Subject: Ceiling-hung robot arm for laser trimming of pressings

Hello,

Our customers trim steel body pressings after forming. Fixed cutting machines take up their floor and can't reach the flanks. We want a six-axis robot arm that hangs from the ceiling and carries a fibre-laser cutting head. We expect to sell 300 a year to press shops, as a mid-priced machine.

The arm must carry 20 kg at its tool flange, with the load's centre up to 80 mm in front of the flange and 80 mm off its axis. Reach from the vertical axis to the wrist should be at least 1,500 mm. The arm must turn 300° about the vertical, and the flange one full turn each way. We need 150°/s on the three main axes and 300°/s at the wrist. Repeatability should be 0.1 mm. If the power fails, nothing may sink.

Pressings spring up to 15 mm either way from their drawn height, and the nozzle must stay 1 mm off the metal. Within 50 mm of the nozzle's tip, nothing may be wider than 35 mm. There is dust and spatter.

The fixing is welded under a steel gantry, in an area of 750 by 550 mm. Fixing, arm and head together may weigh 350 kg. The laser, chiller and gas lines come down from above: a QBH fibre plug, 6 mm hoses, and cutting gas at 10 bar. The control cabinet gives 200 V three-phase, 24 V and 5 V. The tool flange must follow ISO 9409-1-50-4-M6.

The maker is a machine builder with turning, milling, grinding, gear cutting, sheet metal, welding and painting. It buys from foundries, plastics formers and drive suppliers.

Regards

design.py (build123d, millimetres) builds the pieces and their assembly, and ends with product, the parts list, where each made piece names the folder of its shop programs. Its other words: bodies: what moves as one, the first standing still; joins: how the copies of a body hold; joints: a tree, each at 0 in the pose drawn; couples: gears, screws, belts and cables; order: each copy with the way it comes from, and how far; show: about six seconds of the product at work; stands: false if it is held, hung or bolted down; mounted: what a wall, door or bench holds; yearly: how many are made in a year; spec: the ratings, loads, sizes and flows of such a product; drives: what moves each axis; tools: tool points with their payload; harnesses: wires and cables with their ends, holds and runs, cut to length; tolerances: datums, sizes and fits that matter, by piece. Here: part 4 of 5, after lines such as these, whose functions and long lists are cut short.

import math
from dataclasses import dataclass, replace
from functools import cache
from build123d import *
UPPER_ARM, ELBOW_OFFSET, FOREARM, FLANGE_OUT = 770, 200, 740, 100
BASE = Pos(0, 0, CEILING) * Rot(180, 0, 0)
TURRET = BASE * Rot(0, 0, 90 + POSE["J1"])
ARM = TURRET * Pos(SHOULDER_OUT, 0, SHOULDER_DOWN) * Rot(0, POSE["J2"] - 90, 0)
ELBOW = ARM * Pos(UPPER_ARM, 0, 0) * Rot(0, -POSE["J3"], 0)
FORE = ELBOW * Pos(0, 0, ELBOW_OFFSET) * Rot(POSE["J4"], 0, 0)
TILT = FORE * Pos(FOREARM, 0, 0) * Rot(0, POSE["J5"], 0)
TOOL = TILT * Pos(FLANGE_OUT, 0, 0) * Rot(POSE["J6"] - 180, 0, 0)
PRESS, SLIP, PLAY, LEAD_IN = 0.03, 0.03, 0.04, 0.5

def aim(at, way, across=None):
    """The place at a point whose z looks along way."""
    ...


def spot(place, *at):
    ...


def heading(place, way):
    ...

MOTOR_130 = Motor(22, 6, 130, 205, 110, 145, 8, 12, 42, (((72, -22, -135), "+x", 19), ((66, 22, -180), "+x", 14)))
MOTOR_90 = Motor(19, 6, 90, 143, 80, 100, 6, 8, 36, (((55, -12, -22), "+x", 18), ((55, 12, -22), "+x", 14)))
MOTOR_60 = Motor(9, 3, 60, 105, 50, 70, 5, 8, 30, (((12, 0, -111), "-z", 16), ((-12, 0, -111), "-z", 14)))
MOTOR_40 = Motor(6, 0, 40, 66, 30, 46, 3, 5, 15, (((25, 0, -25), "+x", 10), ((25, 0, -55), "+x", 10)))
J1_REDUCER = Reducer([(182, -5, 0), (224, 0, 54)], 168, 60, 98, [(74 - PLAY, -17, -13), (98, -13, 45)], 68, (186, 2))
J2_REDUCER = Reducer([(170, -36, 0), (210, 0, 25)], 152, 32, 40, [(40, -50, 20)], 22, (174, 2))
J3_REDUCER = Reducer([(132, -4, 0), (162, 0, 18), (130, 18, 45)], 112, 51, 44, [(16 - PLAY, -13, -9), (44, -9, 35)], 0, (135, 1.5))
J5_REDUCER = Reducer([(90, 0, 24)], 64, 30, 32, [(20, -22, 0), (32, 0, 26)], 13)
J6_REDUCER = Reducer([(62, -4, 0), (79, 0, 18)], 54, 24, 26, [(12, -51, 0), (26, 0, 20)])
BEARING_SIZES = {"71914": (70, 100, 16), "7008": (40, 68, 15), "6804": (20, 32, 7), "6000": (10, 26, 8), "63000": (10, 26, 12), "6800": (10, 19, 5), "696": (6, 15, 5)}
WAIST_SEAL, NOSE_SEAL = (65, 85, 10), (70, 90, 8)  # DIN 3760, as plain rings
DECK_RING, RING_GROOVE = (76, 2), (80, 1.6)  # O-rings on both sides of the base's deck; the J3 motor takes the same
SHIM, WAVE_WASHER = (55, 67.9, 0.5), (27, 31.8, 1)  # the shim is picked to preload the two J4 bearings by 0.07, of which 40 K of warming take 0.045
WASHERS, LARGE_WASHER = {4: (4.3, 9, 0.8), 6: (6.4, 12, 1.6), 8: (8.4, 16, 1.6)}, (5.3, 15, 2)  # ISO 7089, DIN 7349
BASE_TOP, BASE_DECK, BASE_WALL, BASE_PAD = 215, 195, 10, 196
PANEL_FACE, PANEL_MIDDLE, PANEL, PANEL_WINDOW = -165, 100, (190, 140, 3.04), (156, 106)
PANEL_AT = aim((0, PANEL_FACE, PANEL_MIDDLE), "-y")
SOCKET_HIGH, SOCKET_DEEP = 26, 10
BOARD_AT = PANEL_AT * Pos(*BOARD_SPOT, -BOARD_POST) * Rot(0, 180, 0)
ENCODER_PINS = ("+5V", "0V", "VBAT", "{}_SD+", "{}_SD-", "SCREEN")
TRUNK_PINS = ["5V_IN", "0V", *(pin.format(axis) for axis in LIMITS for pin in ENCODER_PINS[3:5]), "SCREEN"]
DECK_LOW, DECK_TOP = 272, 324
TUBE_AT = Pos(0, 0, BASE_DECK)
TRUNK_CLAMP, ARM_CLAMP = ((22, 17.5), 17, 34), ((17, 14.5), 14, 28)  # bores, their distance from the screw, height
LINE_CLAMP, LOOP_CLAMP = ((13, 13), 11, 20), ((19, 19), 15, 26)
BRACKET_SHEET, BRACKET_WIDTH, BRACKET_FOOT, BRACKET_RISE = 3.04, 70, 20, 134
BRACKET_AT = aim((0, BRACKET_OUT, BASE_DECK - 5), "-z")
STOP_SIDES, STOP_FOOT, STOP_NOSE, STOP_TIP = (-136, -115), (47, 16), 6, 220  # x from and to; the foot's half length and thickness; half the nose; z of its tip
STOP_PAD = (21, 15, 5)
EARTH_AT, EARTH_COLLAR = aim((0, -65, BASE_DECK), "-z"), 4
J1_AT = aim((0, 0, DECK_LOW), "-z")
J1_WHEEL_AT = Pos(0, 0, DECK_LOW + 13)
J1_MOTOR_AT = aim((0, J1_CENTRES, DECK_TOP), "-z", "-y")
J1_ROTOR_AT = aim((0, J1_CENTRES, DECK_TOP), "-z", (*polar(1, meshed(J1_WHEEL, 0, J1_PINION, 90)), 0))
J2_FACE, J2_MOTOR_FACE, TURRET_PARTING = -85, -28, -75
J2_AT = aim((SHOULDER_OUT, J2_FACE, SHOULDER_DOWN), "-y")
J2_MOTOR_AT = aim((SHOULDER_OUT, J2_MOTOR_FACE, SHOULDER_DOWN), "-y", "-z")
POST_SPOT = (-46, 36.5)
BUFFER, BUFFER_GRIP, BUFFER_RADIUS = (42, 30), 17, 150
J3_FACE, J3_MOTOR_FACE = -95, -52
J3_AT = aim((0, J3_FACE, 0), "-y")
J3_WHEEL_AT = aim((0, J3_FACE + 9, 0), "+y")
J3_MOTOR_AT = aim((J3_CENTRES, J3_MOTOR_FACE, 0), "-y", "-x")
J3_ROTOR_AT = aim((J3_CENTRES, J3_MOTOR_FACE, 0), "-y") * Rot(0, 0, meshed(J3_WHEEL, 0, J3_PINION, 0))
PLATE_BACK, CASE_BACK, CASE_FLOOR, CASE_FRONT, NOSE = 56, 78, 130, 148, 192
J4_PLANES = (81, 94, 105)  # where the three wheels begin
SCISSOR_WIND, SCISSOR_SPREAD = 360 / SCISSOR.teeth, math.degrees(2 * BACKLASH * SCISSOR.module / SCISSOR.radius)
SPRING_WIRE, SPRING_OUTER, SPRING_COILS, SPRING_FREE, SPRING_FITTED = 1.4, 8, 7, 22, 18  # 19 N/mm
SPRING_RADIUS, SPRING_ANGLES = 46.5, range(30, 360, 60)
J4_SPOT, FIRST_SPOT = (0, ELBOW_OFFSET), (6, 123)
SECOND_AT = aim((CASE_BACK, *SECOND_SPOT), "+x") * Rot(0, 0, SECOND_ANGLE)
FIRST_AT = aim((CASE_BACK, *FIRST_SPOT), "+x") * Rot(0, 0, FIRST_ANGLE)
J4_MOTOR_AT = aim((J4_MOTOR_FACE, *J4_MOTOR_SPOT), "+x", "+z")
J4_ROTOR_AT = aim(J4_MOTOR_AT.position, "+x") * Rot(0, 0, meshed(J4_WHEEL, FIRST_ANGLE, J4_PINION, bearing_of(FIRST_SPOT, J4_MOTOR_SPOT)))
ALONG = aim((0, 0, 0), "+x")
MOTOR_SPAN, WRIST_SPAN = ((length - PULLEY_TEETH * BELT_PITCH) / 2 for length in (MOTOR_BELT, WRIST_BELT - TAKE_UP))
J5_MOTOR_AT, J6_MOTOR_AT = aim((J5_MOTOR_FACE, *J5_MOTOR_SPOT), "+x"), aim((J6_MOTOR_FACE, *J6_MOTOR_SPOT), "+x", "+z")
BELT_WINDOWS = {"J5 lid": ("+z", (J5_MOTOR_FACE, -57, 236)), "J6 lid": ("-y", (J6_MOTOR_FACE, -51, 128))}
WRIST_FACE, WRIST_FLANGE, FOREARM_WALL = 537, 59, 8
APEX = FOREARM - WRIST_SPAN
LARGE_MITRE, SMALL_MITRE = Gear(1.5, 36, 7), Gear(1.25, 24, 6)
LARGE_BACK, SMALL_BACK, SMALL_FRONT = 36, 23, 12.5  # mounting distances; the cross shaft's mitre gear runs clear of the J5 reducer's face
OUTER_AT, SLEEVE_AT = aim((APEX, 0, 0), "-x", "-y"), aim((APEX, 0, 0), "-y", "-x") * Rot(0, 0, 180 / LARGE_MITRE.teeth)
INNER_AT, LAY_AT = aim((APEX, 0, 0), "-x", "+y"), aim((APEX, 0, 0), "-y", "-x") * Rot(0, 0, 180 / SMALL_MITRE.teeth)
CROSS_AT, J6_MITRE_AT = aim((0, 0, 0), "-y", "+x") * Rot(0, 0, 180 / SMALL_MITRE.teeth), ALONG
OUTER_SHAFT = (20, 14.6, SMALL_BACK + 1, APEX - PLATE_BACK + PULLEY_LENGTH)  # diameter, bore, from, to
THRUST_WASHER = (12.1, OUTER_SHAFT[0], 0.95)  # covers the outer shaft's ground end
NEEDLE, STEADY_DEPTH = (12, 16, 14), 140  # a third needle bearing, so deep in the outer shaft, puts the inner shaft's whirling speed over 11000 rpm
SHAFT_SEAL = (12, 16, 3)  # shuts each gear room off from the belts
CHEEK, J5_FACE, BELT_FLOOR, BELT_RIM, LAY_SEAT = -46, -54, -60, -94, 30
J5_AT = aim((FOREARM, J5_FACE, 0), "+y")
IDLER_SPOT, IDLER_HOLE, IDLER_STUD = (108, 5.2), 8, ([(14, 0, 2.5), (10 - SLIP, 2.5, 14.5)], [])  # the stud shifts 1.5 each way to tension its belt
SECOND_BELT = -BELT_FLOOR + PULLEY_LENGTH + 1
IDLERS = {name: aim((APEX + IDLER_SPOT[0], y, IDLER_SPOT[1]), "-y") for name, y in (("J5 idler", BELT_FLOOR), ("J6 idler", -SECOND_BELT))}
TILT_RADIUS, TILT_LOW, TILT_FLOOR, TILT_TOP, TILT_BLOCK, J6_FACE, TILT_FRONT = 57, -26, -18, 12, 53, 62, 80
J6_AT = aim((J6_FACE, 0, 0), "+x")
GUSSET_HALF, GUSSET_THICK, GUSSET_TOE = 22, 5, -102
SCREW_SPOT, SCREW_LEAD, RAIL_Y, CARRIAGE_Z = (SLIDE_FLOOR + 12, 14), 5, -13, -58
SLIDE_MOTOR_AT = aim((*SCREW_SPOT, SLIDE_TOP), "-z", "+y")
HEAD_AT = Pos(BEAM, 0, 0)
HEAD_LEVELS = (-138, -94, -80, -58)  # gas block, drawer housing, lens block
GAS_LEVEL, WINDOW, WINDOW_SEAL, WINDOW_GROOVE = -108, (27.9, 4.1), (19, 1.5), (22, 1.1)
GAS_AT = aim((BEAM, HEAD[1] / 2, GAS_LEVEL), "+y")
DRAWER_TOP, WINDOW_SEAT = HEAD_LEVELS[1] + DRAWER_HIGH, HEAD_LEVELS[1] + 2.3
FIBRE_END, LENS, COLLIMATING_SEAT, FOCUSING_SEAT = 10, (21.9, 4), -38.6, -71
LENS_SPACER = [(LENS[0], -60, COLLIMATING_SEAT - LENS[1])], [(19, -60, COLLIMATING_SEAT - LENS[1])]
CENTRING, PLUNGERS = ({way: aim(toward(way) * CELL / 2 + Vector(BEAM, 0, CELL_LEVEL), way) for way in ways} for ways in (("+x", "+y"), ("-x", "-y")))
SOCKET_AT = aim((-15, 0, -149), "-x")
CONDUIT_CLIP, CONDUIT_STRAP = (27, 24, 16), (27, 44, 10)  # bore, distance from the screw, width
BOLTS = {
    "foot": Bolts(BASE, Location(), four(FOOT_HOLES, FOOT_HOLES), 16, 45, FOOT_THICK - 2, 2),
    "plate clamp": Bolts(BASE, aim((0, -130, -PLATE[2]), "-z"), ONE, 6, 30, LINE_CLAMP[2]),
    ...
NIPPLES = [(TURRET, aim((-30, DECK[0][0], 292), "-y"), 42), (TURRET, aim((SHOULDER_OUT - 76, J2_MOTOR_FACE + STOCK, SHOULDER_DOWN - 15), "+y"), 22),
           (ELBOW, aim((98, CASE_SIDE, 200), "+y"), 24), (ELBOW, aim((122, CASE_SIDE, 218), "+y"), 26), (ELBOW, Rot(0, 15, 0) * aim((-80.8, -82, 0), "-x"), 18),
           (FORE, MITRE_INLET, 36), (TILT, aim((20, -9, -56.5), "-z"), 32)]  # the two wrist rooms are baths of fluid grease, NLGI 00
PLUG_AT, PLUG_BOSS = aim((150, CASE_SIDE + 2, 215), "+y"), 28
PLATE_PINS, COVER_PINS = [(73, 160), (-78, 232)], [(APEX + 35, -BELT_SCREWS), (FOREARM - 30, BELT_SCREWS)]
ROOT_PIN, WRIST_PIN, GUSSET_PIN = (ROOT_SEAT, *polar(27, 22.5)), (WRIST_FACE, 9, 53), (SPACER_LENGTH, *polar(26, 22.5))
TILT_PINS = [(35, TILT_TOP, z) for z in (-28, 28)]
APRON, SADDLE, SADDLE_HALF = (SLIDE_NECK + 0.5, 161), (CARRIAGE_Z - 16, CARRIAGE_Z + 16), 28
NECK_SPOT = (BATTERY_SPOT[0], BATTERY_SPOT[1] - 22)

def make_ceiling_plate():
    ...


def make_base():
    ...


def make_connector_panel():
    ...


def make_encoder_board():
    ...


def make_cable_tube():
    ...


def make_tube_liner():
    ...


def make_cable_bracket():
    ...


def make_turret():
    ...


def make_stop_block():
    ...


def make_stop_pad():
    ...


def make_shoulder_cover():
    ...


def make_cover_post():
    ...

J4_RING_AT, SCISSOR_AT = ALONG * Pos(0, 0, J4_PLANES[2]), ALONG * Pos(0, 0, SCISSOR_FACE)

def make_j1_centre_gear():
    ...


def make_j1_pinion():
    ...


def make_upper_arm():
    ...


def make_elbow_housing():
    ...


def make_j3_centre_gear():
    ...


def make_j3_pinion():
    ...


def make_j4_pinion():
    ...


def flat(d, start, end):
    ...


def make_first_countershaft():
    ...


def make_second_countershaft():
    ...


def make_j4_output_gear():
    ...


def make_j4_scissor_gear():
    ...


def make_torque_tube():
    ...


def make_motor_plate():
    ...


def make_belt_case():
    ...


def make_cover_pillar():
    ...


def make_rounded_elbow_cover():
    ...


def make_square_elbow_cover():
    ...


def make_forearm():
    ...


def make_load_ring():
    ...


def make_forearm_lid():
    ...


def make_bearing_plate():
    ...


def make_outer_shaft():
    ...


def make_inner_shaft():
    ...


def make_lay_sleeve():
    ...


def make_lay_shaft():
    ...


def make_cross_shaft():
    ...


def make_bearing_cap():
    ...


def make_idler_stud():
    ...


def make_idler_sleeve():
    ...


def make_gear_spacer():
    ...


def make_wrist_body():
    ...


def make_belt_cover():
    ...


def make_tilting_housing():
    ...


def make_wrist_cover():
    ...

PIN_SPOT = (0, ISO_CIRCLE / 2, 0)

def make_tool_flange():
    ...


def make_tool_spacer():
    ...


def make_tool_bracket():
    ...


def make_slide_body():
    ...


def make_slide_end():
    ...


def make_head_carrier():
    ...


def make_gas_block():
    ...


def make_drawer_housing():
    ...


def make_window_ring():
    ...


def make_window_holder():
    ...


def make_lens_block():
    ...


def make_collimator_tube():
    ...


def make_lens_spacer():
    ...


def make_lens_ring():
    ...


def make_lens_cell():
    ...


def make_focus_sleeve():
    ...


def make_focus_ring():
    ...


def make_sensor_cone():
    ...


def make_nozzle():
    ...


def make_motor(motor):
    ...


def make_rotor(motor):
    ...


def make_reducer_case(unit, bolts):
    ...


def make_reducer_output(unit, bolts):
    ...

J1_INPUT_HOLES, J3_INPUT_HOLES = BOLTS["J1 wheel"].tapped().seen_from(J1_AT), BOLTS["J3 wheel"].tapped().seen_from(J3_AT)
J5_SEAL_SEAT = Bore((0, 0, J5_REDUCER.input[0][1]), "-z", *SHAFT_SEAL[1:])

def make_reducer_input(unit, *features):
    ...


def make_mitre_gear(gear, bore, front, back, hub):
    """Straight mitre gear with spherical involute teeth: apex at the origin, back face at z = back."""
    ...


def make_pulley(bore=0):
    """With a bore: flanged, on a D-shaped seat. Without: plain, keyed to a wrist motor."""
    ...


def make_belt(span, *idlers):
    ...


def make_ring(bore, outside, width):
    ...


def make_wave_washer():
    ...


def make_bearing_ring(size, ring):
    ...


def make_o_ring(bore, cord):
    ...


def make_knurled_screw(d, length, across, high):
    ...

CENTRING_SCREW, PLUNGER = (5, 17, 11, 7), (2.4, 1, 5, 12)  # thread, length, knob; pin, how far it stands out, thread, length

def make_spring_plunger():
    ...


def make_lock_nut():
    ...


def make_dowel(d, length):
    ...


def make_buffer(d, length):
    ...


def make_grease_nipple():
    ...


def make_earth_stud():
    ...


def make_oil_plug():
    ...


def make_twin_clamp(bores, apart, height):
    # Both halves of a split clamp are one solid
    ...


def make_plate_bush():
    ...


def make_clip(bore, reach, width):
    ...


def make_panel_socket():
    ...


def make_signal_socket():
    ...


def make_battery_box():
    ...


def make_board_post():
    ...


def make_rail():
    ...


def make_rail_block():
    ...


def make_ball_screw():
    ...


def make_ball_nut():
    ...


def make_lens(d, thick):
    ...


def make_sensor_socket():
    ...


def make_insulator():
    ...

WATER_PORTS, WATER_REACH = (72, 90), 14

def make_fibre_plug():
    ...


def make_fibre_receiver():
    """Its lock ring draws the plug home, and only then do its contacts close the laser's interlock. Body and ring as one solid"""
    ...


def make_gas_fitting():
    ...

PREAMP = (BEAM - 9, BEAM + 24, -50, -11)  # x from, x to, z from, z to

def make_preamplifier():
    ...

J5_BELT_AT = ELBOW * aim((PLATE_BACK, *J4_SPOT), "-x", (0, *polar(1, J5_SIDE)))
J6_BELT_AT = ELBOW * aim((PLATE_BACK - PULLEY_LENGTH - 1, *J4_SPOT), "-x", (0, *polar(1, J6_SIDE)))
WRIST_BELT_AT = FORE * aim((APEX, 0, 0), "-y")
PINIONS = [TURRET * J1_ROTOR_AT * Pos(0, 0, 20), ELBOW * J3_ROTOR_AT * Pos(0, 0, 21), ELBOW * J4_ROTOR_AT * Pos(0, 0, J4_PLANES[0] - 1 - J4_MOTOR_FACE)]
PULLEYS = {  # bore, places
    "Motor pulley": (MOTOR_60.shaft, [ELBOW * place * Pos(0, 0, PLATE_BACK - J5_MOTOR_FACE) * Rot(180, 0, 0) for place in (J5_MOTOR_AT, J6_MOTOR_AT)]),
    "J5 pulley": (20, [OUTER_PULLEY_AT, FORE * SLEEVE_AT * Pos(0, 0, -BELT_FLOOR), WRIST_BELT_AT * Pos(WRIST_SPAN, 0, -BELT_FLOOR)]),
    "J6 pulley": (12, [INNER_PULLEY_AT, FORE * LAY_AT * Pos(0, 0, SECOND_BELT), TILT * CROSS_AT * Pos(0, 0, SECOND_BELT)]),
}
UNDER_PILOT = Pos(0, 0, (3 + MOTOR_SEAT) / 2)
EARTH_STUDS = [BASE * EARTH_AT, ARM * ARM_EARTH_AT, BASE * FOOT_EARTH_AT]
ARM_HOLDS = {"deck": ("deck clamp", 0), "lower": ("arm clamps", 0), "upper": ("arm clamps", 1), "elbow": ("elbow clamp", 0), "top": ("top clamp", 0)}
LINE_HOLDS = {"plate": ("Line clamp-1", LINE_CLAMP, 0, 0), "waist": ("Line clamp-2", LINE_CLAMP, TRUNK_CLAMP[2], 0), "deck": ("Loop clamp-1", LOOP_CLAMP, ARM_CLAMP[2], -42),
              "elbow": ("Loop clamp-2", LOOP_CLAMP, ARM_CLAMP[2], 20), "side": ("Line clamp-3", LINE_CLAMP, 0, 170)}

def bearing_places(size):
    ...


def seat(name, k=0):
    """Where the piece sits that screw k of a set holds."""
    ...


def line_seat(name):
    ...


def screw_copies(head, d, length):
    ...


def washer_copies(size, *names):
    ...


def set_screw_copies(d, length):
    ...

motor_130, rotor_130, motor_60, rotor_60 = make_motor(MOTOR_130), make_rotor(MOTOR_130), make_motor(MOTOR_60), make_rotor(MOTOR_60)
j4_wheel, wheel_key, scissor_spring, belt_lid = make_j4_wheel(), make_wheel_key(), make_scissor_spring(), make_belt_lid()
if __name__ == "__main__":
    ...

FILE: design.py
    earth_stud, stop_pad, shaft_seal, lens_ring = make_earth_stud(), make_stop_pad(), make_ring(*SHAFT_SEAL), make_lens_ring()
    centring_screw, plunger = make_knurled_screw(*CENTRING_SCREW), make_spring_plunger()
    ring_106, ring_76, window_seal = make_o_ring(MOTOR_130.pilot - 4, 2), make_o_ring(*DECK_RING), make_o_ring(*WINDOW_SEAL)
    buffer, nipple, board_post = make_buffer(*BUFFER), make_grease_nipple(), make_board_post()
    pulley_20, pulley_12, motor_pulley = make_pulley(20), make_pulley(12), make_pulley()
    motor_belt, wrist_belt = make_belt(MOTOR_SPAN), make_belt(WRIST_SPAN, IDLER_SPOT)
    large_mitre, small_mitre = make_mitre_gear(LARGE_MITRE, 20, 25, LARGE_BACK, 23.6), make_mitre_gear(SMALL_MITRE, 12, SMALL_FRONT, SMALL_BACK, 20)
    needle, washer, dowel_6, dowel_4 = make_ring(NEEDLE[0] + PLAY, NEEDLE[1] + PRESS, NEEDLE[2]), make_ring(*THRUST_WASHER), make_dowel(6, 16), make_dowel(4, 12)
    trunk_clamp, arm_clamp, line_clamp, loop_clamp = (make_twin_clamp(*size) for size in (TRUNK_CLAMP, ARM_CLAMP, LINE_CLAMP, LOOP_CLAMP))
    conduit_clip = make_clip(*CONDUIT_CLIP)
    outer_ring, inner_ring = ({size: make_bearing_ring(size, ring) for size in BEARING_SIZES} for ring in ("outer", "inner"))
    assembly = Compound(children=[
        BASE * make_ceiling_plate(),  # Ceiling plate-1
        BASE * make_plate_bush(),  # Plate bush-1
        BASE * make_base(),  # Base-1
        BASE * PANEL_AT * make_connector_panel(),  # Connector panel-1
        BASE * BOLTS["power socket"].place * make_panel_socket(),  # Panel socket-1
        BASE * BOLTS["signal socket"].place * make_signal_socket(),  # Signal socket-1
        BASE * BOLTS["battery"].place * make_battery_box(),  # Battery box-1
        *[seat("board", k) * board_post for k in range(4)],  # Board post
        BASE * BOARD_AT * make_encoder_board(),  # Encoder board-1
        BASE * TUBE_AT * make_cable_tube(),  # Cable tube-1
        BASE * TUBE_AT * make_tube_liner(),  # Tube liner-1
        *[place * earth_stud for place in EARTH_STUDS],  # Earth stud
        BASE * BRACKET_AT * make_cable_bracket(),  # Cable bracket-1
        *[seat(name) * trunk_clamp for name in ("base clamp", "waist clamp")],  # Trunk clamp
        seat("base clamp") * aim((0, 0, -BRACKET_SHEET), "-z") * make_lock_nut(),  # Lock nut-1
        *[BASE * Pos(0, 0, z) * ring_76 for z in (BASE_TOP - 3.8, BASE_DECK + 0.8)],  # O-ring 76x2
        TURRET * J1_AT * make_reducer_case(J1_REDUCER, "J1 case"),  # J1 reducer case-1
        BASE * J1_AT * make_reducer_output(J1_REDUCER, "J1 output"),  # J1 reducer carrier-1
        TURRET * J1_AT * make_reducer_input(J1_REDUCER, J1_INPUT_HOLES),  # J1 reducer input-1
        TURRET * J1_AT * Pos(0, 0, 0.8) * make_o_ring(*J1_REDUCER.ring),  # J1 O-ring-1
        TURRET * J1_WHEEL_AT * make_j1_centre_gear(),  # J1 centre gear-1
        PINIONS[0] * make_j1_pinion(),  # J1 pinion-1
        TURRET * make_turret(),  # Turret-1
        TURRET * Pos(0, 0, DECK_LOW + 35) * make_ring(*WAIST_SEAL),  # Waist seal-1
        *[TURRET * place * motor_130 for place in (J1_MOTOR_AT, J2_MOTOR_AT)],  # Main motor
        *[TURRET * place * rotor_130 for place in (J1_ROTOR_AT, J2_MOTOR_AT)],  # Main motor rotor
        *[TURRET * place * UNDER_PILOT * ring_106 for place in (J1_MOTOR_AT, J2_MOTOR_AT)],  # O-ring 106x2
        TURRET * make_stop_block(),  # Stop block-1
        *[TURRET * aim((sum(STOP_SIDES) / 2, side * STOP_NOSE, STOP_TIP + 1 + STOP_PAD[1] / 2), (0, side, 0)) * stop_pad for side in (-1, 1)],  # Stop pad
        TURRET * Pos(*POST_SPOT, DECK_TOP) * make_cover_post(),  # Cover post-1
        TURRET * make_shoulder_cover(),  # Shoulder cover-1
        TURRET * J2_AT * make_reducer_case(J2_REDUCER, "J2 case"),  # J2 reducer case-1
        ARM * aim((0, J2_FACE, 0), "-y") * make_reducer_output(J2_REDUCER, "J2 output"),  # J2 reducer carrier-1
        TURRET * J2_MOTOR_AT * Pos(0, 0, J2_MOTOR_FACE - J2_FACE) * make_reducer_input(J2_REDUCER),  # J2 reducer input-1
        TURRET * J2_AT * Pos(0, 0, 0.8) * make_o_ring(*J2_REDUCER.ring),  # J2 O-ring-1
        ARM * make_upper_arm(),  # Upper arm-1
        *[seat(name) * buffer for name in ("J2 buffer", "J3 buffer")],  # Buffer
        *[seat(*at) * arm_clamp for at in ARM_HOLDS.values()],  # Arm clamp
        *[line_seat(name) * line_clamp for name in ("plate", "waist", "side")],  # Line clamp
        *[line_seat(name) * loop_clamp for name in ("deck", "elbow")],  # Loop clamp
        seat("forearm clip") * make_clip(*CONDUIT_STRAP),  # Conduit strap-1
        *[seat(name) * conduit_clip for name in ("elbow clip", "tool clip")],  # Conduit clip
        ELBOW * J3_AT * make_reducer_case(J3_REDUCER, "J3 case"),  # J3 reducer case-1
        ARM * aim((UPPER_ARM, J3_FACE, 0), "-y") * make_reducer_output(J3_REDUCER, "J3 output"),  # J3 reducer carrier-1
        ELBOW * J3_AT * make_reducer_input(J3_REDUCER, J3_INPUT_HOLES),  # J3 reducer input-1
        ELBOW * J3_AT * Pos(0, 0, 0.6) * make_o_ring(*J3_REDUCER.ring),  # J3 O-ring-1
        ELBOW * J3_WHEEL_AT * make_j3_centre_gear(),  # J3 centre gear-1
        PINIONS[1] * make_j3_pinion(),  # J3 pinion-1
        ELBOW * J3_MOTOR_AT * make_motor(MOTOR_90),  # Elbow motor-1
        ELBOW * J3_ROTOR_AT * make_rotor(MOTOR_90),  # Elbow motor rotor-1
        ELBOW * J3_MOTOR_AT * UNDER_PILOT * ring_76,  # O-ring 76x2-3
        ELBOW * make_elbow_housing(),  # Elbow housing-1
        *washer_copies(WASHERS[6], "J3 motor"),  # Washer M6
        ELBOW * make_cover_pillar(),  # Cover pillar-1
        ELBOW * make_rounded_elbow_cover(),  # Rounded elbow cover-1
        ELBOW * make_square_elbow_cover(),  # Square elbow cover-1
        *[link * place * nipple for link, place, _ in NIPPLES],  # Grease nipple
        ELBOW * PLUG_AT * make_oil_plug(),  # Drain plug-1
        ELBOW * make_motor_plate(),  # Motor plate-1
        ELBOW * aim((CASE_BACK - 12, *J4_SPOT), "-x") * make_ring(*SHIM),  # Shim ring-1
        ELBOW * aim((PLATE_BACK + 7, *J4_SPOT), "+x") * make_wave_washer(),  # Wave washer-1
        *[ELBOW * aim((CASE_BACK - 8, *at), "+x") * dowel_6 for at in PLATE_PINS],  # Dowel 6x16
        ELBOW * make_belt_case(),  # Belt case-1
        *[ELBOW * BOLTS[name].place * belt_lid for name in BELT_WINDOWS],  # Belt lid
        *[ELBOW * place * motor_60 for place in (J4_MOTOR_AT, J5_MOTOR_AT, J6_MOTOR_AT)],  # Wrist motor
        *[ELBOW * place * rotor_60 for place in (J4_ROTOR_AT, J5_MOTOR_AT, J6_MOTOR_AT)],  # Wrist motor rotor
        ELBOW * J4_MOTOR_AT * UNDER_PILOT * make_o_ring(MOTOR_60.pilot - 4, 2),  # O-ring 46x2-1
        *washer_copies(WASHERS[4], "J5 motor", "J6 motor"),  # Washer M4
        PINIONS[2] * make_j4_pinion(),  # J4 pinion-1
        ELBOW * FIRST_AT * make_first_countershaft(),  # First countershaft-1
        ELBOW * SECOND_AT * make_second_countershaft(),  # Second countershaft-1
        *[ELBOW * place * Pos(0, 0, plane - CASE_BACK) * j4_wheel for place, plane in zip((FIRST_AT, SECOND_AT), J4_PLANES)],  # J4 wheel
        *[ELBOW * place * Pos(0, 0, plane - CASE_BACK) * wheel_key for place, plane in zip((FIRST_AT, SECOND_AT), J4_PLANES)],  # Wheel key
        FORE * J4_RING_AT * make_j4_output_gear(),  # J4 output gear-1
        FORE * SCISSOR_AT * Rot(0, 0, SCISSOR_SPREAD) * make_j4_scissor_gear(),  # J4 scissor gear-1
        *[FORE * SCISSOR_AT * Rot(0, 0, angle) * aim((SPRING_RADIUS, -SPRING_FITTED / 2, 0), "+y") * scissor_spring for angle in SPRING_ANGLES],  # Scissor spring
        FORE * ALONG * make_torque_tube(),  # Torque tube-1
        ELBOW * aim((NOSE - NOSE_SEAL[2], *J4_SPOT), "+x") * make_ring(*NOSE_SEAL),  # Nose seal-1
        FORE * make_forearm(),  # Forearm-1
        FORE * ALONG * make_load_ring(),  # Load ring-1
        *washer_copies(WASHERS[8], "wrist"),  # Washer M8
        FORE * make_forearm_lid(),  # Forearm lid-1
        FORE * aim((WRIST_FACE, 0, 0), "+x") * make_bearing_plate(),  # Bearing plate-1
        FORE * OUTER_AT * make_outer_shaft(),  # Outer shaft-1
        FORE * INNER_AT * make_inner_shaft(),  # Inner shaft-1
        *[FORE * OUTER_AT * Pos(0, 0, z) * needle for z in (OUTER_SHAFT[2], OUTER_SHAFT[3] - NEEDLE[2], OUTER_SHAFT[3] - STEADY_DEPTH)],  # Needle bearing
        *[FORE * INNER_AT * Pos(0, 0, z + 0.025) * washer for z in (SMALL_BACK, OUTER_SHAFT[3])],  # Thrust washer
        *[place * pulley_20 for place in PULLEYS["J5 pulley"][1]],  # J5 pulley
        *[place * pulley_12 for place in PULLEYS["J6 pulley"][1]],  # J6 pulley
        *[place * motor_pulley for place in PULLEYS["Motor pulley"][1]],  # Motor pulley
        *[place * motor_belt for place in (J5_BELT_AT, J6_BELT_AT)],  # Motor belt
        *[WRIST_BELT_AT * Pos(0, 0, z) * wrist_belt for z in (-BELT_FLOOR, SECOND_BELT)],  # Wrist belt
        *[FORE * place * large_mitre for place in (OUTER_AT, SLEEVE_AT)],  # J5 bevel gear

        *[place * small_mitre for place in (FORE * INNER_AT, FORE * LAY_AT * Rot(180, 0, 0), TILT * CROSS_AT, TILT * J6_MITRE_AT)],  # J6 bevel gear
        FORE * make_wrist_body(),  # Wrist body-1
        FORE * SLEEVE_AT * make_lay_sleeve(),  # Lay sleeve-1
        FORE * LAY_AT * make_lay_shaft(),  # Lay shaft-1
        FORE * LAY_AT * make_gear_spacer(),  # Gear spacer-1
        *[FORE * aim((x, 1 - SECOND_BELT, 0), "+y") * shaft_seal for x in (APEX, FOREARM)],  # Shaft seal
        FORE * aim((APEX, LAY_SEAT + 5, 0), "+y") * make_bearing_cap(),  # Bearing cap-1
        FORE * make_belt_cover(),  # Belt cover-1
        FORE * IDLERS["J5 idler"] * make_idler_stud(),  # Idler stud-1
        FORE * IDLERS["J6 idler"] * make_idler_sleeve(),  # Idler sleeve-1
        *washer_copies(LARGE_WASHER, *IDLERS),  # Washer M5
        *[FORE * aim((x, BELT_RIM - 6, z), "+y") * dowel_4 for x, z in COVER_PINS],  # Dowel 4x12
        FORE * J5_AT * make_reducer_case(J5_REDUCER, "J5 case"),  # J5 reducer case-1
        TILT * aim((0, J5_FACE, 0), "+y") * make_reducer_output(J5_REDUCER, "J5 output"),  # J5 reducer output-1
        FORE * J5_AT * make_reducer_input(J5_REDUCER, flat(20, -30, BELT_FLOOR - J5_FACE), J5_SEAL_SEAT),  # J5 wave generator-1
        TILT * make_tilting_housing(),  # Tilting housing-1
        TILT * CROSS_AT * make_cross_shaft(),  # Cross shaft-1
        TILT * make_wrist_cover(),  # Wrist cover-1
        *[TILT * aim(at, "+y") * Pos(0, 0, -6) * dowel_4 for at in TILT_PINS],  # Dowel 4x12
        TILT * J6_AT * make_reducer_case(J6_REDUCER, "J6 case"),  # J6 reducer case-1
        TOOL * aim((J6_FACE - FLANGE_OUT, 0, 0), "+x") * make_reducer_output(J6_REDUCER, "J6 output"),  # J6 reducer output-1
        TILT * J6_AT * make_reducer_input(J6_REDUCER, flat(12, -60, SMALL_BACK - J6_FACE)),  # J6 wave generator-1
        TOOL * ALONG * make_tool_flange(),  # Tool flange-1
        TOOL * ALONG * Pos(*PIN_SPOT) * Pos(0, 0, -7) * dowel_6,  # Dowel 6x16-3
        *[FORE * aim(at, "+x") * Pos(0, 0, -8) * dowel_6 for at in (ROOT_PIN, WRIST_PIN)],  # Dowel 6x16
        TOOL * aim(GUSSET_PIN, "+x") * Pos(0, 0, -6) * dowel_4,  # Dowel 4x12-5
        TOOL * ALONG * make_tool_spacer(),  # Tool spacer-1
        TOOL * make_tool_bracket(),  # Tool bracket-1
        TOOL * make_slide_body(),  # Slide body-1
        TOOL * make_slide_end(),  # Slide end-1
        TOOL * make_rail(),  # Rail-1
        TOOL * make_rail_block(),  # Rail block-1
        TOOL * Pos(*SCREW_SPOT) * make_ball_screw(),  # Ball screw-1
        TOOL * Pos(*SCREW_SPOT, SADDLE[1]) * make_ball_nut(),  # Ball nut-1
        TOOL * Pos(*SCREW_SPOT, 9) * make_ring(6, 16, 21),  # Coupling-1
        TOOL * SLIDE_MOTOR_AT * make_motor(MOTOR_40),  # Slide motor-1
        TOOL * SLIDE_MOTOR_AT * make_rotor(MOTOR_40),  # Slide motor rotor-1
        TOOL * make_head_carrier(),  # Head carrier-1
        TOOL * make_gas_block(),  # Gas block-1
        TOOL * GAS_AT * make_gas_fitting(),  # Gas fitting-1
        *[TOOL * HEAD_AT * Pos(0, 0, z - WINDOW_GROOVE[1] / 2) * window_seal for z in (HEAD_LEVELS[1], WINDOW_SEAT)],  # Window O-ring
        TOOL * make_drawer_housing(),  # Drawer housing-1
        TOOL * make_window_holder(),  # Window holder-1
        TOOL * HEAD_AT * Pos(0, 0, WINDOW_SEAT) * make_lens(*WINDOW),  # Protective window-1
        TOOL * HEAD_AT * Pos(0, 0, WINDOW_SEAT + WINDOW[1]) * make_window_ring(),  # Window ring-1
        TOOL * make_lens_block(),  # Lens block-1
        TOOL * HEAD_AT * make_lens_cell(),  # Lens cell-1
        TOOL * HEAD_AT * Pos(0, 0, FOCUSING_SEAT - LENS[1]) * make_lens(*LENS),  # Focusing lens-1
        *[TOOL * place * Pos(0, 0, CENTRING_SCREW[1]) * centring_screw for place in CENTRING.values()],  # Centring screw
        *[TOOL * place * plunger for place in PLUNGERS.values()],  # Spring plunger
        TOOL * HEAD_AT * make_collimator_tube(),  # Collimator tube-1
        TOOL * HEAD_AT * Pos(0, 0, COLLIMATING_SEAT - LENS[1]) * make_lens(*LENS),  # Collimating lens-1
        TOOL * HEAD_AT * make_lens_spacer(),  # Lens spacer-1
        *[TOOL * HEAD_AT * Pos(0, 0, z) * lens_ring for z in (LENS_SPACER[0][0][1], FOCUSING_SEAT - LENS[1])],  # Lens ring
        TOOL * HEAD_AT * make_focus_sleeve(),  # Focus sleeve-1
        TOOL * HEAD_AT * make_focus_ring(),  # Focus ring-1
        TOOL * HEAD_AT * make_fibre_receiver(),  # Fibre receiver-1
        TOOL * HEAD_AT * make_fibre_plug(),  # Fibre plug-1
        TOOL * HEAD_AT * make_sensor_cone(),  # Sensor cone-1
        TOOL * HEAD_AT * SOCKET_AT * make_sensor_socket(),  # Sensor socket-1
        TOOL * HEAD_AT * make_insulator(),  # Insulator-1
        TOOL * HEAD_AT * make_nozzle(),  # Nozzle-1
        TOOL * make_preamplifier(),  # Preamplifier-1
        *set_screw_copies(4, 4),  # Set screw M4x4
        *set_screw_copies(4, 6),  # Set screw M4x6
        *set_screw_copies(6, 6),  # Set screw M6x6
        *set_screw_copies(6, 8),  # Set screw M6x8
        *[place * outer_ring["71914"] for place in bearing_places("71914")],  # Bearing 71914 outer ring
        *[place * inner_ring["71914"] for place in bearing_places("71914")],  # Bearing 71914 inner ring
        *[place * outer_ring["7008"] for place in bearing_places("7008")],  # Bearing 7008 outer ring
        *[place * inner_ring["7008"] for place in bearing_places("7008")],  # Bearing 7008 inner ring
        *[place * outer_ring["6804"] for place in bearing_places("6804")],  # Bearing 6804 outer ring
        *[place * inner_ring["6804"] for place in bearing_places("6804")],  # Bearing 6804 inner ring
        *[place * outer_ring["6000"] for place in bearing_places("6000")],  # Bearing 6000 outer ring
        *[place * inner_ring["6000"] for place in bearing_places("6000")],  # Bearing 6000 inner ring
        *[place * outer_ring["63000"] for place in bearing_places("63000")],  # Bearing 63000 outer ring
        *[place * inner_ring["63000"] for place in bearing_places("63000")],  # Bearing 63000 inner ring
        *[place * outer_ring["6800"] for place in bearing_places("6800")],  # Bearing 6800 outer ring
        *[place * inner_ring["6800"] for place in bearing_places("6800")],  # Bearing 6800 inner ring
        *[place * outer_ring["696"] for place in bearing_places("696")],  # Bearing 696 outer ring
        *[place * inner_ring["696"] for place in bearing_places("696")],  # Bearing 696 inner ring
        *screw_copies("Button", 4, 8),  # Button screw M4x8
        *screw_copies("Button", 5, 10),  # Button screw M5x10
        *screw_copies("Button", 5, 25),  # Button screw M5x25
        *screw_copies("Knurled", 3, 10),  # Knurled screw M3x10
        *screw_copies("Cap", 3, 6),  # Cap screw M3x6
        *screw_copies("Cap", 3, 8),  # Cap screw M3x8
        *screw_copies("Cap", 3, 10),  # Cap screw M3x10
        *screw_copies("Cap", 3, 16),  # Cap screw M3x16
        *screw_copies("Cap", 3, 20),  # Cap screw M3x20
        *screw_copies("Cap", 4, 10),  # Cap screw M4x10
        *screw_copies("Cap", 4, 16),  # Cap screw M4x16
        *screw_copies("Cap", 4, 30),  # Cap screw M4x30
        *screw_copies("Cap", 4, 35),  # Cap screw M4x35
        *screw_copies("Cap", 5, 6),  # Cap screw M5x6
        *screw_copies("Cap", 5, 12),  # Cap screw M5x12
        *screw_copies("Cap", 5, 16),  # Cap screw M5x16
        *screw_copies("Cap", 5, 20),  # Cap screw M5x20
        *screw_copies("Cap", 5, 30),  # Cap screw M5x30
        *screw_copies("Cap", 6, 8),  # Cap screw M6x8
        *screw_copies("Cap", 6, 12),  # Cap screw M6x12
        *screw_copies("Cap", 6, 20),  # Cap screw M6x20
        *screw_copies("Cap", 6, 25),  # Cap screw M6x25
        *screw_copies("Cap", 6, 30),  # Cap screw M6x30
        *screw_copies("Cap", 6, 35),  # Cap screw M6x35
        *screw_copies("Cap", 6, 40),  # Cap screw M6x40
        *screw_copies("Cap", 6, 45),  # Cap screw M6x45
        *screw_copies("Cap", 6, 60),  # Cap screw M6x60
        *screw_copies("Cap", 6, 65),  # Cap screw M6x65
        *screw_copies("Cap", 8, 20),  # Cap screw M8x20
        *screw_copies("Cap", 8, 30),  # Cap screw M8x30
        *screw_copies("Cap", 8, 60),  # Cap screw M8x60
        *screw_copies("Cap", 8, 80),  # Cap screw M8x80
        *screw_copies("Cap", 10, 35),  # Cap screw M10x35
        *screw_copies("Cap", 12, 35),  # Cap screw M12x35
        *screw_copies("Cap", 12, 40),  # Cap screw M12x40
        *screw_copies("Cap", 16, 45),  # Cap screw M16x45
    ])


# ---------------------------------------------------------------- wiring
# The controller stands in a cabinet of its own, and reaches the base through a power and a signal cable.
# 200 V, three phases from one amplifier to each motor: J1 and J2 10 A, J3 6 A, J4 to J6 2.6 A; peaks of seconds are three times that.
# 24 V from the brake outputs: 0.8 A for J1 and J2, 0.5 A for J3, 0.3 A for the others. The brakes shut without it.
# 5 V, 0.75 A to the encoder board, fused there, and on to six absolute encoders; the 6 V battery, behind a fuse and a diode, keeps their count.
# The encoder cables' screens end on their motors' plugs and on the board, which joins them to the panel through its posts, and to the signal cable's screen.
# Protective earth reaches the base and the upper arm at a stud each, and the turret, the elbow and the slide through their motors.
# The stop buttons and the gate switch open the cabinet's contactors, which takes the 200 V and the 24 V away.
# The tool's lines go on to the laser source, chiller, gas valve and height controller, which drives the slide.
def encoder_nets(axis):
    return [pin.format(axis) for pin in ENCODER_PINS]


def socket(copy, place, by, mouth=(0, 0, 0), way="+z", **more):
    return {"on": copy, "by": by, "at": spot(place, *mouth), "out": heading(place, way), **more}


def twin_hold(copy, place, size, side, way="+y"):
    return {"by": copy, "at": spot(place, side * size[1], 0, size[2] / 2), "along": heading(place, way)}


def clip_hold(copy, name, size, beside=(0, 0)):
    return {"by": copy, "at": spot(seat(name), size[1] + beside[0], 0, size[0] / 2 + 2.5 + beside[1]), "along": heading(seat(name), "+y")}


def clamp_holds(side):
    return {**{name: twin_hold(f"Trunk clamp-{k + 1}", seat(name + " clamp"), TRUNK_CLAMP, side) for k, name in enumerate(("base", "waist"))},
            **{name: twin_hold(f"Arm clamp-{k + 1}", seat(*at), ARM_CLAMP, side) for k, (name, at) in enumerate(ARM_HOLDS.items())}}


def led(link, *points):
    return [spot(link, *p) for p in points]


# axis: copy, place, motor, power plug, mm2, amps, brake amps, the way an angled plug's cable leaves
MOTORS = {
    "J1": ("Main motor-1", TURRET * J1_MOTOR_AT, MOTOR_130, "M17 6", 2.5, 10, 0.8, heading(TURRET, "+z")),
    "J2": ("Main motor-2", TURRET * J2_MOTOR_AT, MOTOR_130, "M17 6", 2.5, 10, 0.8, heading(TURRET, "-y")),
    "J3": ("Elbow motor-1", ELBOW * J3_MOTOR_AT, MOTOR_90, "M12 power 6", 1.5, 6, 0.5, None),
    **{axis: (f"Wrist motor-{k + 1}", ELBOW * place, MOTOR_60, "M12 power 6", 0.75, 2.6, 0.3, heading(ELBOW, way))
       for k, (axis, place, way) in enumerate((("J4", J4_MOTOR_AT, "-y"), ("J5", J5_MOTOR_AT, "+z"), ("J6", J6_MOTOR_AT, "+y")))},
}
POWER_PINS = (("U", "red"), ("V", "white"), ("W", "black"), ("PE", "green-yellow"), ("BK+", "brown"), ("BK-", "blue"))
ENCODER_COLOURS = ("red", "black", "orange", "white", "green", "grey")
PANEL_SOCKETS = [("Panel socket-1", BASE * BOLTS["power socket"].place), ("Signal socket-1", BASE * BOLTS["signal socket"].place)]


def motor_ends(k):
    return {axis: socket(copy, place, "M12 8" if k else plug, *motor.sockets[k][:2], keyed="by length and coding", **{"exit": way} if way else {}) for axis, (copy, place, motor, plug, *_, way) in MOTORS.items()}


def power_wires():
    for k, (axis, (*_, mm2, amps, brake, _)) in enumerate(MOTORS.items()):
        for pin, (net, colour) in enumerate(POWER_PINS):
            yield [f"{axis}_{net}", f"panel.{6 * k + pin + 1}", f"{axis}.{pin + 1}", f"{mm2 if pin < 4 else 0.5} mm2 flex 600 V {colour}", (amps, amps, amps, 0, brake, brake)[pin]]


def sleeved(*runs, cover="sleeve"):
    return [{"via": run, "cover": cover} for run in runs]


def panel_back(k, count, pitch):
    """The contacts behind a panel socket, in rows of four."""
    middle = (math.ceil(count / 4) - 1) / 2
    pins = {str(pin + 1): spot(PANEL_SOCKETS[k][1], (pin // 4 - middle) * pitch, (pin % 4 - 1.5) * pitch, -SOCKET_DEEP) for pin in range(count)}
    return socket(*PANEL_SOCKETS[k], "lead", (0, 0, -SOCKET_DEEP), "-z", pins=pins)


def earth_ring(k, way):
    return socket(f"Earth stud-{k + 1}", EARTH_STUDS[k], "ring M5", (0, 0, EARTH_COLLAR), way, row=heading(EARTH_STUDS[k], "+z"))


def board_plug(reference):
    return {"board": "Encoder board-1", "ref": reference, "keyed": "by label"}


POWER = {
    "name": "Motor power", "after": "Arm clamp-5",
    "ends": {"panel": panel_back(0, 38, 6), "earth": earth_ring(0, (0, 1, 0.4)), "arm earth": earth_ring(1, (-1, -0.3, 0.2)), **motor_ends(0)},
    "holds": {**clamp_holds(-1), "wrap": {"at": spot(ARM, 618, -212, 16), "along": heading(ARM, (1, -0.25, 0.15))}, "wrap end": {"at": spot(ELBOW, 194, -110, 58), "along": heading(ELBOW, (-1, 0.5, 0))}},
    # The slack behind the panel lets it come off far enough for a hand. From the clamp the loose wires coil into the waist, and take J1 over that whole length.
    "runs": [*sleeved(["panel", 360, *led(BASE, (-45, -100, 60), (-105, -40, 35), (-108, 35, 35), (-60, 72, 50)), "base"], cover="ties"), ["panel", 290, *led(BASE, (-40, -110, 90), (-85, -60, 130), (-55, -90, 160), (-8, -104, 172)), "earth"],
             ["base", 620, *led(BASE, (85, 50, 50), (105, -20, 45), (55, -75, 55), (-8, -55, 105), (-10, -5, 175), (-10, 0, 330)), "waist"], ["lower", 105, "arm earth"],
             *sleeved(["waist", 300, *led(TURRET, (-62, 0, 468), (-114, 0, 420)), "deck", 640, *led(TURRET, (-85, -165, 338), (-40, -245, 380), (70, -280, 490)), "lower", 384, "upper"],
                      ["elbow", 262, *led(ELBOW, (162, -90, 220), (155, -58, 285)), "top"],
                      ["waist", 250, *led(TURRET, (-15, -8, 510), (5, 0, 545)), "J1"], ["waist", 275, *led(TURRET, (10, 12, 436), (90, 0, 395), (128, 40, 390)), "J2"],
                      ["top", 435, *led(ELBOW, (10, -85, 265), (-40, -104, 190), (-52, -55, 90), (-54, -38, 35)), "J3"],
                      ["top", 385, *led(ELBOW, (20, -85, 258), (-20, -100, 180), (-60, -70, 112)), "J4"], ["top", 275, *led(ELBOW, (-20, -42, 292), (-95, -48, 285)), "J5"],
                      ["top", 356, *led(ELBOW, (0, -5, 255), (-65, 45, 205), (-120, 55, 165)), "J6"]),
             *sleeved(["upper", 60, "wrap"], ["wrap end", 70, "elbow"]),
             *sleeved(["wrap", 560, *led(ELBOW, (60, -250, 55), (170, -245, 65), (250, -205, 80), (250, -150, 75)), "wrap end"], cover="grey conduit 18")],  # slack for all of J3
    "wires": [["PE", "panel.37", "earth.1", "2.5 mm2 green-yellow"], ["PE", "panel.38", "arm earth.1", "2.5 mm2 flex green-yellow"], *power_wires()],
}
ENCODERS = {
    "name": "Encoders", "after": "Arm clamp-5",
    "ends": {**{f"board {axis}": board_plug(axis) for axis in MOTORS}, **motor_ends(1)},
    "holds": {**clamp_holds(1), "loop end": {"at": spot(ELBOW, 192, -74, 50), "along": heading(ELBOW, (-1, 0.5, 0.4))}},
    "runs": [*([f"board {axis}", 360 - 12 * k, *led(BASE, (-40 - 6 * k, -65, 140), (-100, -15, 120), (-95, 50, 95)), "base"] for k, axis in enumerate(MOTORS)),
             ["base", 600, *led(BASE, (80, 55, 87), (105, -10, 85), (65, -62, 90), (15, -45, 125), (12, 0, 180), (12, 0, 330)), "waist"], ["deck", 585, *led(TURRET, (-55, -190, 390), (45, -235, 490)), "lower"],
             ["upper", 540, *led(ELBOW, (50, -200, 25), (150, -190, 15), (230, -150, 25), (235, -100, 50)), "loop end"],
             *sleeved(["waist", 350, *led(TURRET, (-30, -6, 500), (-82, -5, 440)), "deck"], ["lower", 384, "upper"], ["loop end", 66, "elbow", 280, *led(ELBOW, (163, -77, 200), (160, -45, 285)), "top"], cover="ties"),
             ["waist", 255, *led(TURRET, (25, -10, 500), (0, 10, 550)), "J1"], ["waist", 305, *led(TURRET, (60, 10, 440), (130, 20, 405), (172, 80, 415)), "J2"],
             ["top", 480, *led(ELBOW, (0, -70, 275), (-55, -106, 190), (-52, -55, 90)), "J3"],
             ["top", 405, *led(ELBOW, (-10, -75, 270), (-70, -106, 190), (-80, -75, 100)), "J4"], ["top", 265, *led(ELBOW, (-20, -40, 300), (-95, -70, 285)), "J5"],
             ["top", 345, *led(ELBOW, (0, 15, 255), (-65, 60, 200), (-120, 62, 145)), "J6"]],
    "cables": [{"kind": "5x0.25 grey screened twisted-pair torsion robot cable with drain wire", "d": 6, "from": f"board {axis}", "to": axis,
                "cores": [[net, str(pin + 1), str(pin + 1), colour, 0.13 if pin < 2 else 0.01] for pin, (net, colour) in enumerate(zip(encoder_nets(axis), ENCODER_COLOURS))]} for axis in MOTORS],
}
PANEL_LEADS = [
    {"name": "Encoder trunk", "after": "Encoder board-1", "ends": {"panel": panel_back(1, len(TRUNK_PINS), 3.5), "board": board_plug("J7")}, "runs": sleeved(["panel", 120, "board"], cover="twisted"),
     "wires": [[net, f"panel.{k + 1}", f"board.{k + 1}", *((f"AWG22 {ENCODER_COLOURS[k]}", 0.75) if k < 2 else (f"AWG24 {ENCODER_COLOURS[3 + k % 2]}", 0.01))] for k, net in enumerate(TRUNK_PINS)]},
    {"name": "Battery", "after": "Encoder board-1", "ends": {"box": socket("Battery box-1", BASE * PANEL_AT, "lead", (*NECK_SPOT, PANEL[2] - 5), "-z"), "board": board_plug("J8")}, "runs": [["box", 75, "board"]],
     "wires": [["CELLS", "box.1", "board.1", "AWG24 red", 0.01], ["0V", "box.2", "board.2", "AWG24 black", 0.01]]},
]
SUPPLY = [{"name": name, "ends": {"robot": socket(*PANEL_SOCKETS[k], plug, (0, 0, SOCKET_HIGH), amps=rating),
                                  "cabinet": {"by": "open", "at": spot(BASE, 490 + 14 * k, -430 + 25 * k, -240), "out": heading(BASE, (-1, 0, 1.6))}},
           "runs": [["robot", length, *led(BASE, (60 + 40 * k, -395 + 30 * k, 92), (185, -430 + 25 * k, 105), (305, -430 + 25 * k, 54)), "cabinet"]],
           "cables": [{"kind": kind, "d": d, "from": "robot", "to": "cabinet", "amps": amps}]}
          for k, (name, plug, rating, kind, d, amps, length) in enumerate((("Power supply", "heavy-duty", 16, "black motor connection cable", 19, 10, 815),
                                                                           ("Signal supply", "M23 17", 7, "black screened encoder connection cable", 12, 0.75, 750)))]
FRAME_EARTH = {
    "name": "Frame earth",
    "ends": {"robot": earth_ring(2, (1, 0.5, 0.2)), "gantry": {"by": "open", "at": spot(BASE, 500, -275, -170), "out": heading(BASE, (-1, 0, 2.2))}},
    "runs": [["robot", 600, *led(BASE, (200, -215, 70), (285, -265, 125), (385, -275, 80)), "gantry"]],
    "wires": [["PE", "robot.1", "gantry.1", "6 mm2 green-yellow"]],
}

BEAM_AT = TOOL * HEAD_AT
# end, cable, its diameter, first core at the controller, nets and colours, amps; the last core of each is its screen's drain wire
TOOL_CORES = [("sensor", "4x0.14 black screened twisted-pair torsion robot cable", 5, 1, (("+24V", "brown"), ("GAP+", "white"), ("GND", "blue"), ("GAP-", "black"), ("SCREEN", "grey")), 0.1),
              ("slide", "6x0.5 black screened 600 V torsion robot cable", 7, 6, [*((f"Z_{net}", colour) for net, colour in POWER_PINS), ("SCREEN", "grey")], 0.7),
              ("slide encoder", "5x0.14 black screened twisted-pair torsion robot cable", 5, 13, list(zip(encoder_nets("Z"), ENCODER_COLOURS)), 0.13)]
LINES = {"control": -1, "media": 1}  # the cables with the fibre, and the hoses: their side in each twin clamp


def line_runs(name, side):
    """From the gantry down the waist, out under the shoulder cover, in one hanging loop over J2 and J3, and up the elbow to the conduit."""
    return [*sleeved([name, 60, f"{name} plate", 640, *led(BASE, (9 * side, -50, -75), (9 * side, 0, -10), (9 * side, 5, 110), (8 * side, 16, 250)),
                      f"{name} waist", 360 + 10 * side, *led(TURRET, (-35, 19, 490 + 10 * side), (-98 - 15 * side, 12, 455)), f"{name} deck"]),
            *sleeved([f"{name} deck", 1545 - 5 * side, *led(ARM, (-260, -240, 50), (0, -240, 350), (250, -240, 400), (520, -190, 380), (690, -125, 310)), f"{name} elbow"],
                     cover="conduit 14"),  # slack for all of J2 and J3
            *sleeved([f"{name} elbow", 305 + 8 * side, *led(ELBOW, (208, -62 + 12 * side, 52), (252, -62 + 12 * side, 70), (245, -80 + 10 * side, 135), (205, -90 + 8 * side, 190)), f"{name} riser"], cover="tape"),
            *sleeved([f"{name} riser", 68, f"{name} side", 265 - 10 * side, *led(ELBOW, (55, -66 + 8 * side, 272), (28 + 8 * side, -12, 308), (70, 42, 300)), "elbow"])]


# The conduit meets the tool from the side. As J6 turns, its loop swings over the head and twists; it never winds round the wrist, where J5 would crush it.
TOOL_LINES = {
    "name": "Tool lines", "after": "Line clamp-1",
    "ends": {**{name: {"by": "open", "at": spot(line_seat("plate"), side * LINE_CLAMP[1], 60, LINE_CLAMP[2] / 2), "out": heading(line_seat("plate"), "-y"), "fitted_in_place": True}
                for name, side in LINES.items()},  # the far ends are threaded up through the waist and the plate, and made off at the cabinets
             "fibre": socket("Fibre plug-1", BEAM_AT, "lead", (0, 0, 197)),
             **{name: socket("Fibre plug-1", BEAM_AT, "fitting", (WATER_REACH, 0, z), "+x") for name, z in zip(("flow", "return"), WATER_PORTS)},
             "gas": socket("Gas fitting-1", TOOL * GAS_AT, "fitting", (0, 0, 14)),
             "sensor": socket("Preamplifier-1", TOOL, "M8 5", ((PREAMP[0] + PREAMP[1]) / 2, -32, PREAMP[3] + 8)),
             **{name: socket("Slide motor-1", TOOL * SLIDE_MOTOR_AT, "lead", mouth, way) for name, (mouth, way, _) in zip(("slide", "slide encoder"), MOTOR_40.sockets)}},
    "holds": {**{f"{name} {at}": twin_hold(copy, line_seat(at), size, side) for name, side in LINES.items() for at, (copy, size, *_) in LINE_HOLDS.items()},
              **{f"{name} riser": {"at": spot(ELBOW, 172, -91 + 8 * side, 232 + 5 * side), "along": heading(ELBOW, (-0.75, 0, 1))} for name, side in LINES.items()},
              **{name: clip_hold(f"Conduit clip-{k + 1}", name + " clip", CONDUIT_CLIP) for k, name in enumerate(("elbow", "tool"))}, "forearm": clip_hold("Conduit strap-1", "forearm clip", CONDUIT_STRAP),
              "motor": {"tie": "Slide motor-1", "at": spot(TOOL, 163, 32, 66), "along": heading(TOOL, (0.45, -0.45, 1))},
              "gusset": {"tie": "Tool bracket-1", "at": spot(TOOL, 80, GUSSET_HALF + 6, -46), "along": heading(TOOL, (1, 0, -0.3))}},
    "runs": [*(run for name, side in LINES.items() for run in line_runs(name, side)),
             *sleeved(["elbow", 690, *led(FORE, (280, -130, 115), (415, -250, 125), (510, -180, 100), (535, -65, 85)), "forearm",
                       1110, *led(FORE, (635, 155, 105), (705, 285, 140), (810, 385, 125), (910, 385, 25), (895, 285, -80), (845, 160, -145)), "tool"], cover="conduit 20"),  # slack for all of J4, J5 and J6
             *sleeved(["tool", 162, *led(TOOL, (85, 22, 40), (108, 50, 30), (142, 48, 38)), "motor", 282, *led(TOOL, (182, 42, 135), (186, 68, 195), (194, 35, 240)), "fibre"], cover="yellow conduit 5"),
             *(["tool", 320 + 15 * k, *led(TOOL, (88, 40, 45 + 8 * k), (150, 72 + 6 * k, 28 + 12 * k), (228, 62 + 4 * k, 28 + 12 * k), (257 + 3 * k, 24, 56 + 16 * k)), name] for k, name in enumerate(("flow", "return"))),
             ["tool", 310, *led(TOOL, (80, 55, 26), (125, 92, -36), (180, 90, -98)), "gas"],
             ["tool", 380, *led(TOOL, (72, 45, 60), (115, 82, 100), (190, 50, 122), (215, -15, 95)), "sensor"],
             ["tool", 205, *led(TOOL, (68, 42, 32), (45, 48, -10), (48, 30, -42)), "gusset"],
             *(["gusset", 255 + 25 * k, *led(TOOL, (135, 65, -30), (148, 100, 30 + 25 * k)), name] for k, name in enumerate(("slide", "slide encoder")))],
    "cables": [{"kind": "yellow laser fibre with interlock pair", "d": 3, "from": "control", "to": "fibre"},  # in its steel armour; a guard hose covers it where it leaves the conduit
               *({"kind": "brown PU hose 6x4", "d": 6, "from": "media", "to": name} for name in ("flow", "return", "gas")),
               *({"kind": kind, "d": d, "from": "control", "to": name,
                  "cores": [[net, str(pin + first), str(pin + 1), colour, amps] for pin, (net, colour) in enumerate(nets)]} for name, kind, d, first, nets, amps in TOOL_CORES)],
}
SENSOR_LEAD = {
    "name": "Sensor lead",
    "ends": {"amplifier": socket("Preamplifier-1", TOOL, "SMA", (PREAMP[0] - 6, -39, PREAMP[2] + 8), "-x"), "cone": socket("Sensor socket-1", BEAM_AT * SOCKET_AT, "SMA", (0, 0, 6))},
    "runs": [["amplifier", 195, *led(TOOL, (148, -54, -62), (132, -70, -108), (130, -40, -152)), "cone"]],
    "cables": [{"kind": "brown coax", "d": 2.5, "from": "amplifier", "to": "cone", "cores": [["NOZZLE", "1", "1", "white", 0.01], ["GUARD", "2", "2", "black", 0.01]]}],
}
NOZZLE_LEAD = {
    "name": "Nozzle lead", "after": "Insulator-1",
    "ends": {"holder": socket("Insulator-1", BEAM_AT, "lead", (-6, 0, -186)), "socket": socket("Sensor socket-1", BEAM_AT, "solder", (-6, 0, SOCKET_AT.position.Z - 0.5), "-z")},
    "runs": [["holder", 37, "socket"]],
    "wires": [["NOZZLE", "holder.1", "socket.1", "AWG28 PTFE white", 0.01]],
}
HARNESSES = [POWER, ENCODERS, *PANEL_LEADS, *SUPPLY, FRAME_EARTH, TOOL_LINES, SENSOR_LEAD, NOZZLE_LEAD]

# ---------------------------------------------------------------- the product
# The foundry delivers the A356 castings in temper T6: 8 h at 540 C, quenched in hot water, aged 4 h at 155 C, before any machining.
YELLOW, IRON, CAST_ALU, ALU, GEAR_STEEL = "#e6c314 paint", "ductile iron", "aluminium A356", "aluminium 6061-T6", "case-hardening steel 16MnCr5"
SHAFT_STEEL, FREE_STEEL, SHEET_STEEL = "alloy steel 42CrMo4", "free-cutting steel 11SMnPb30", "steel DC01"
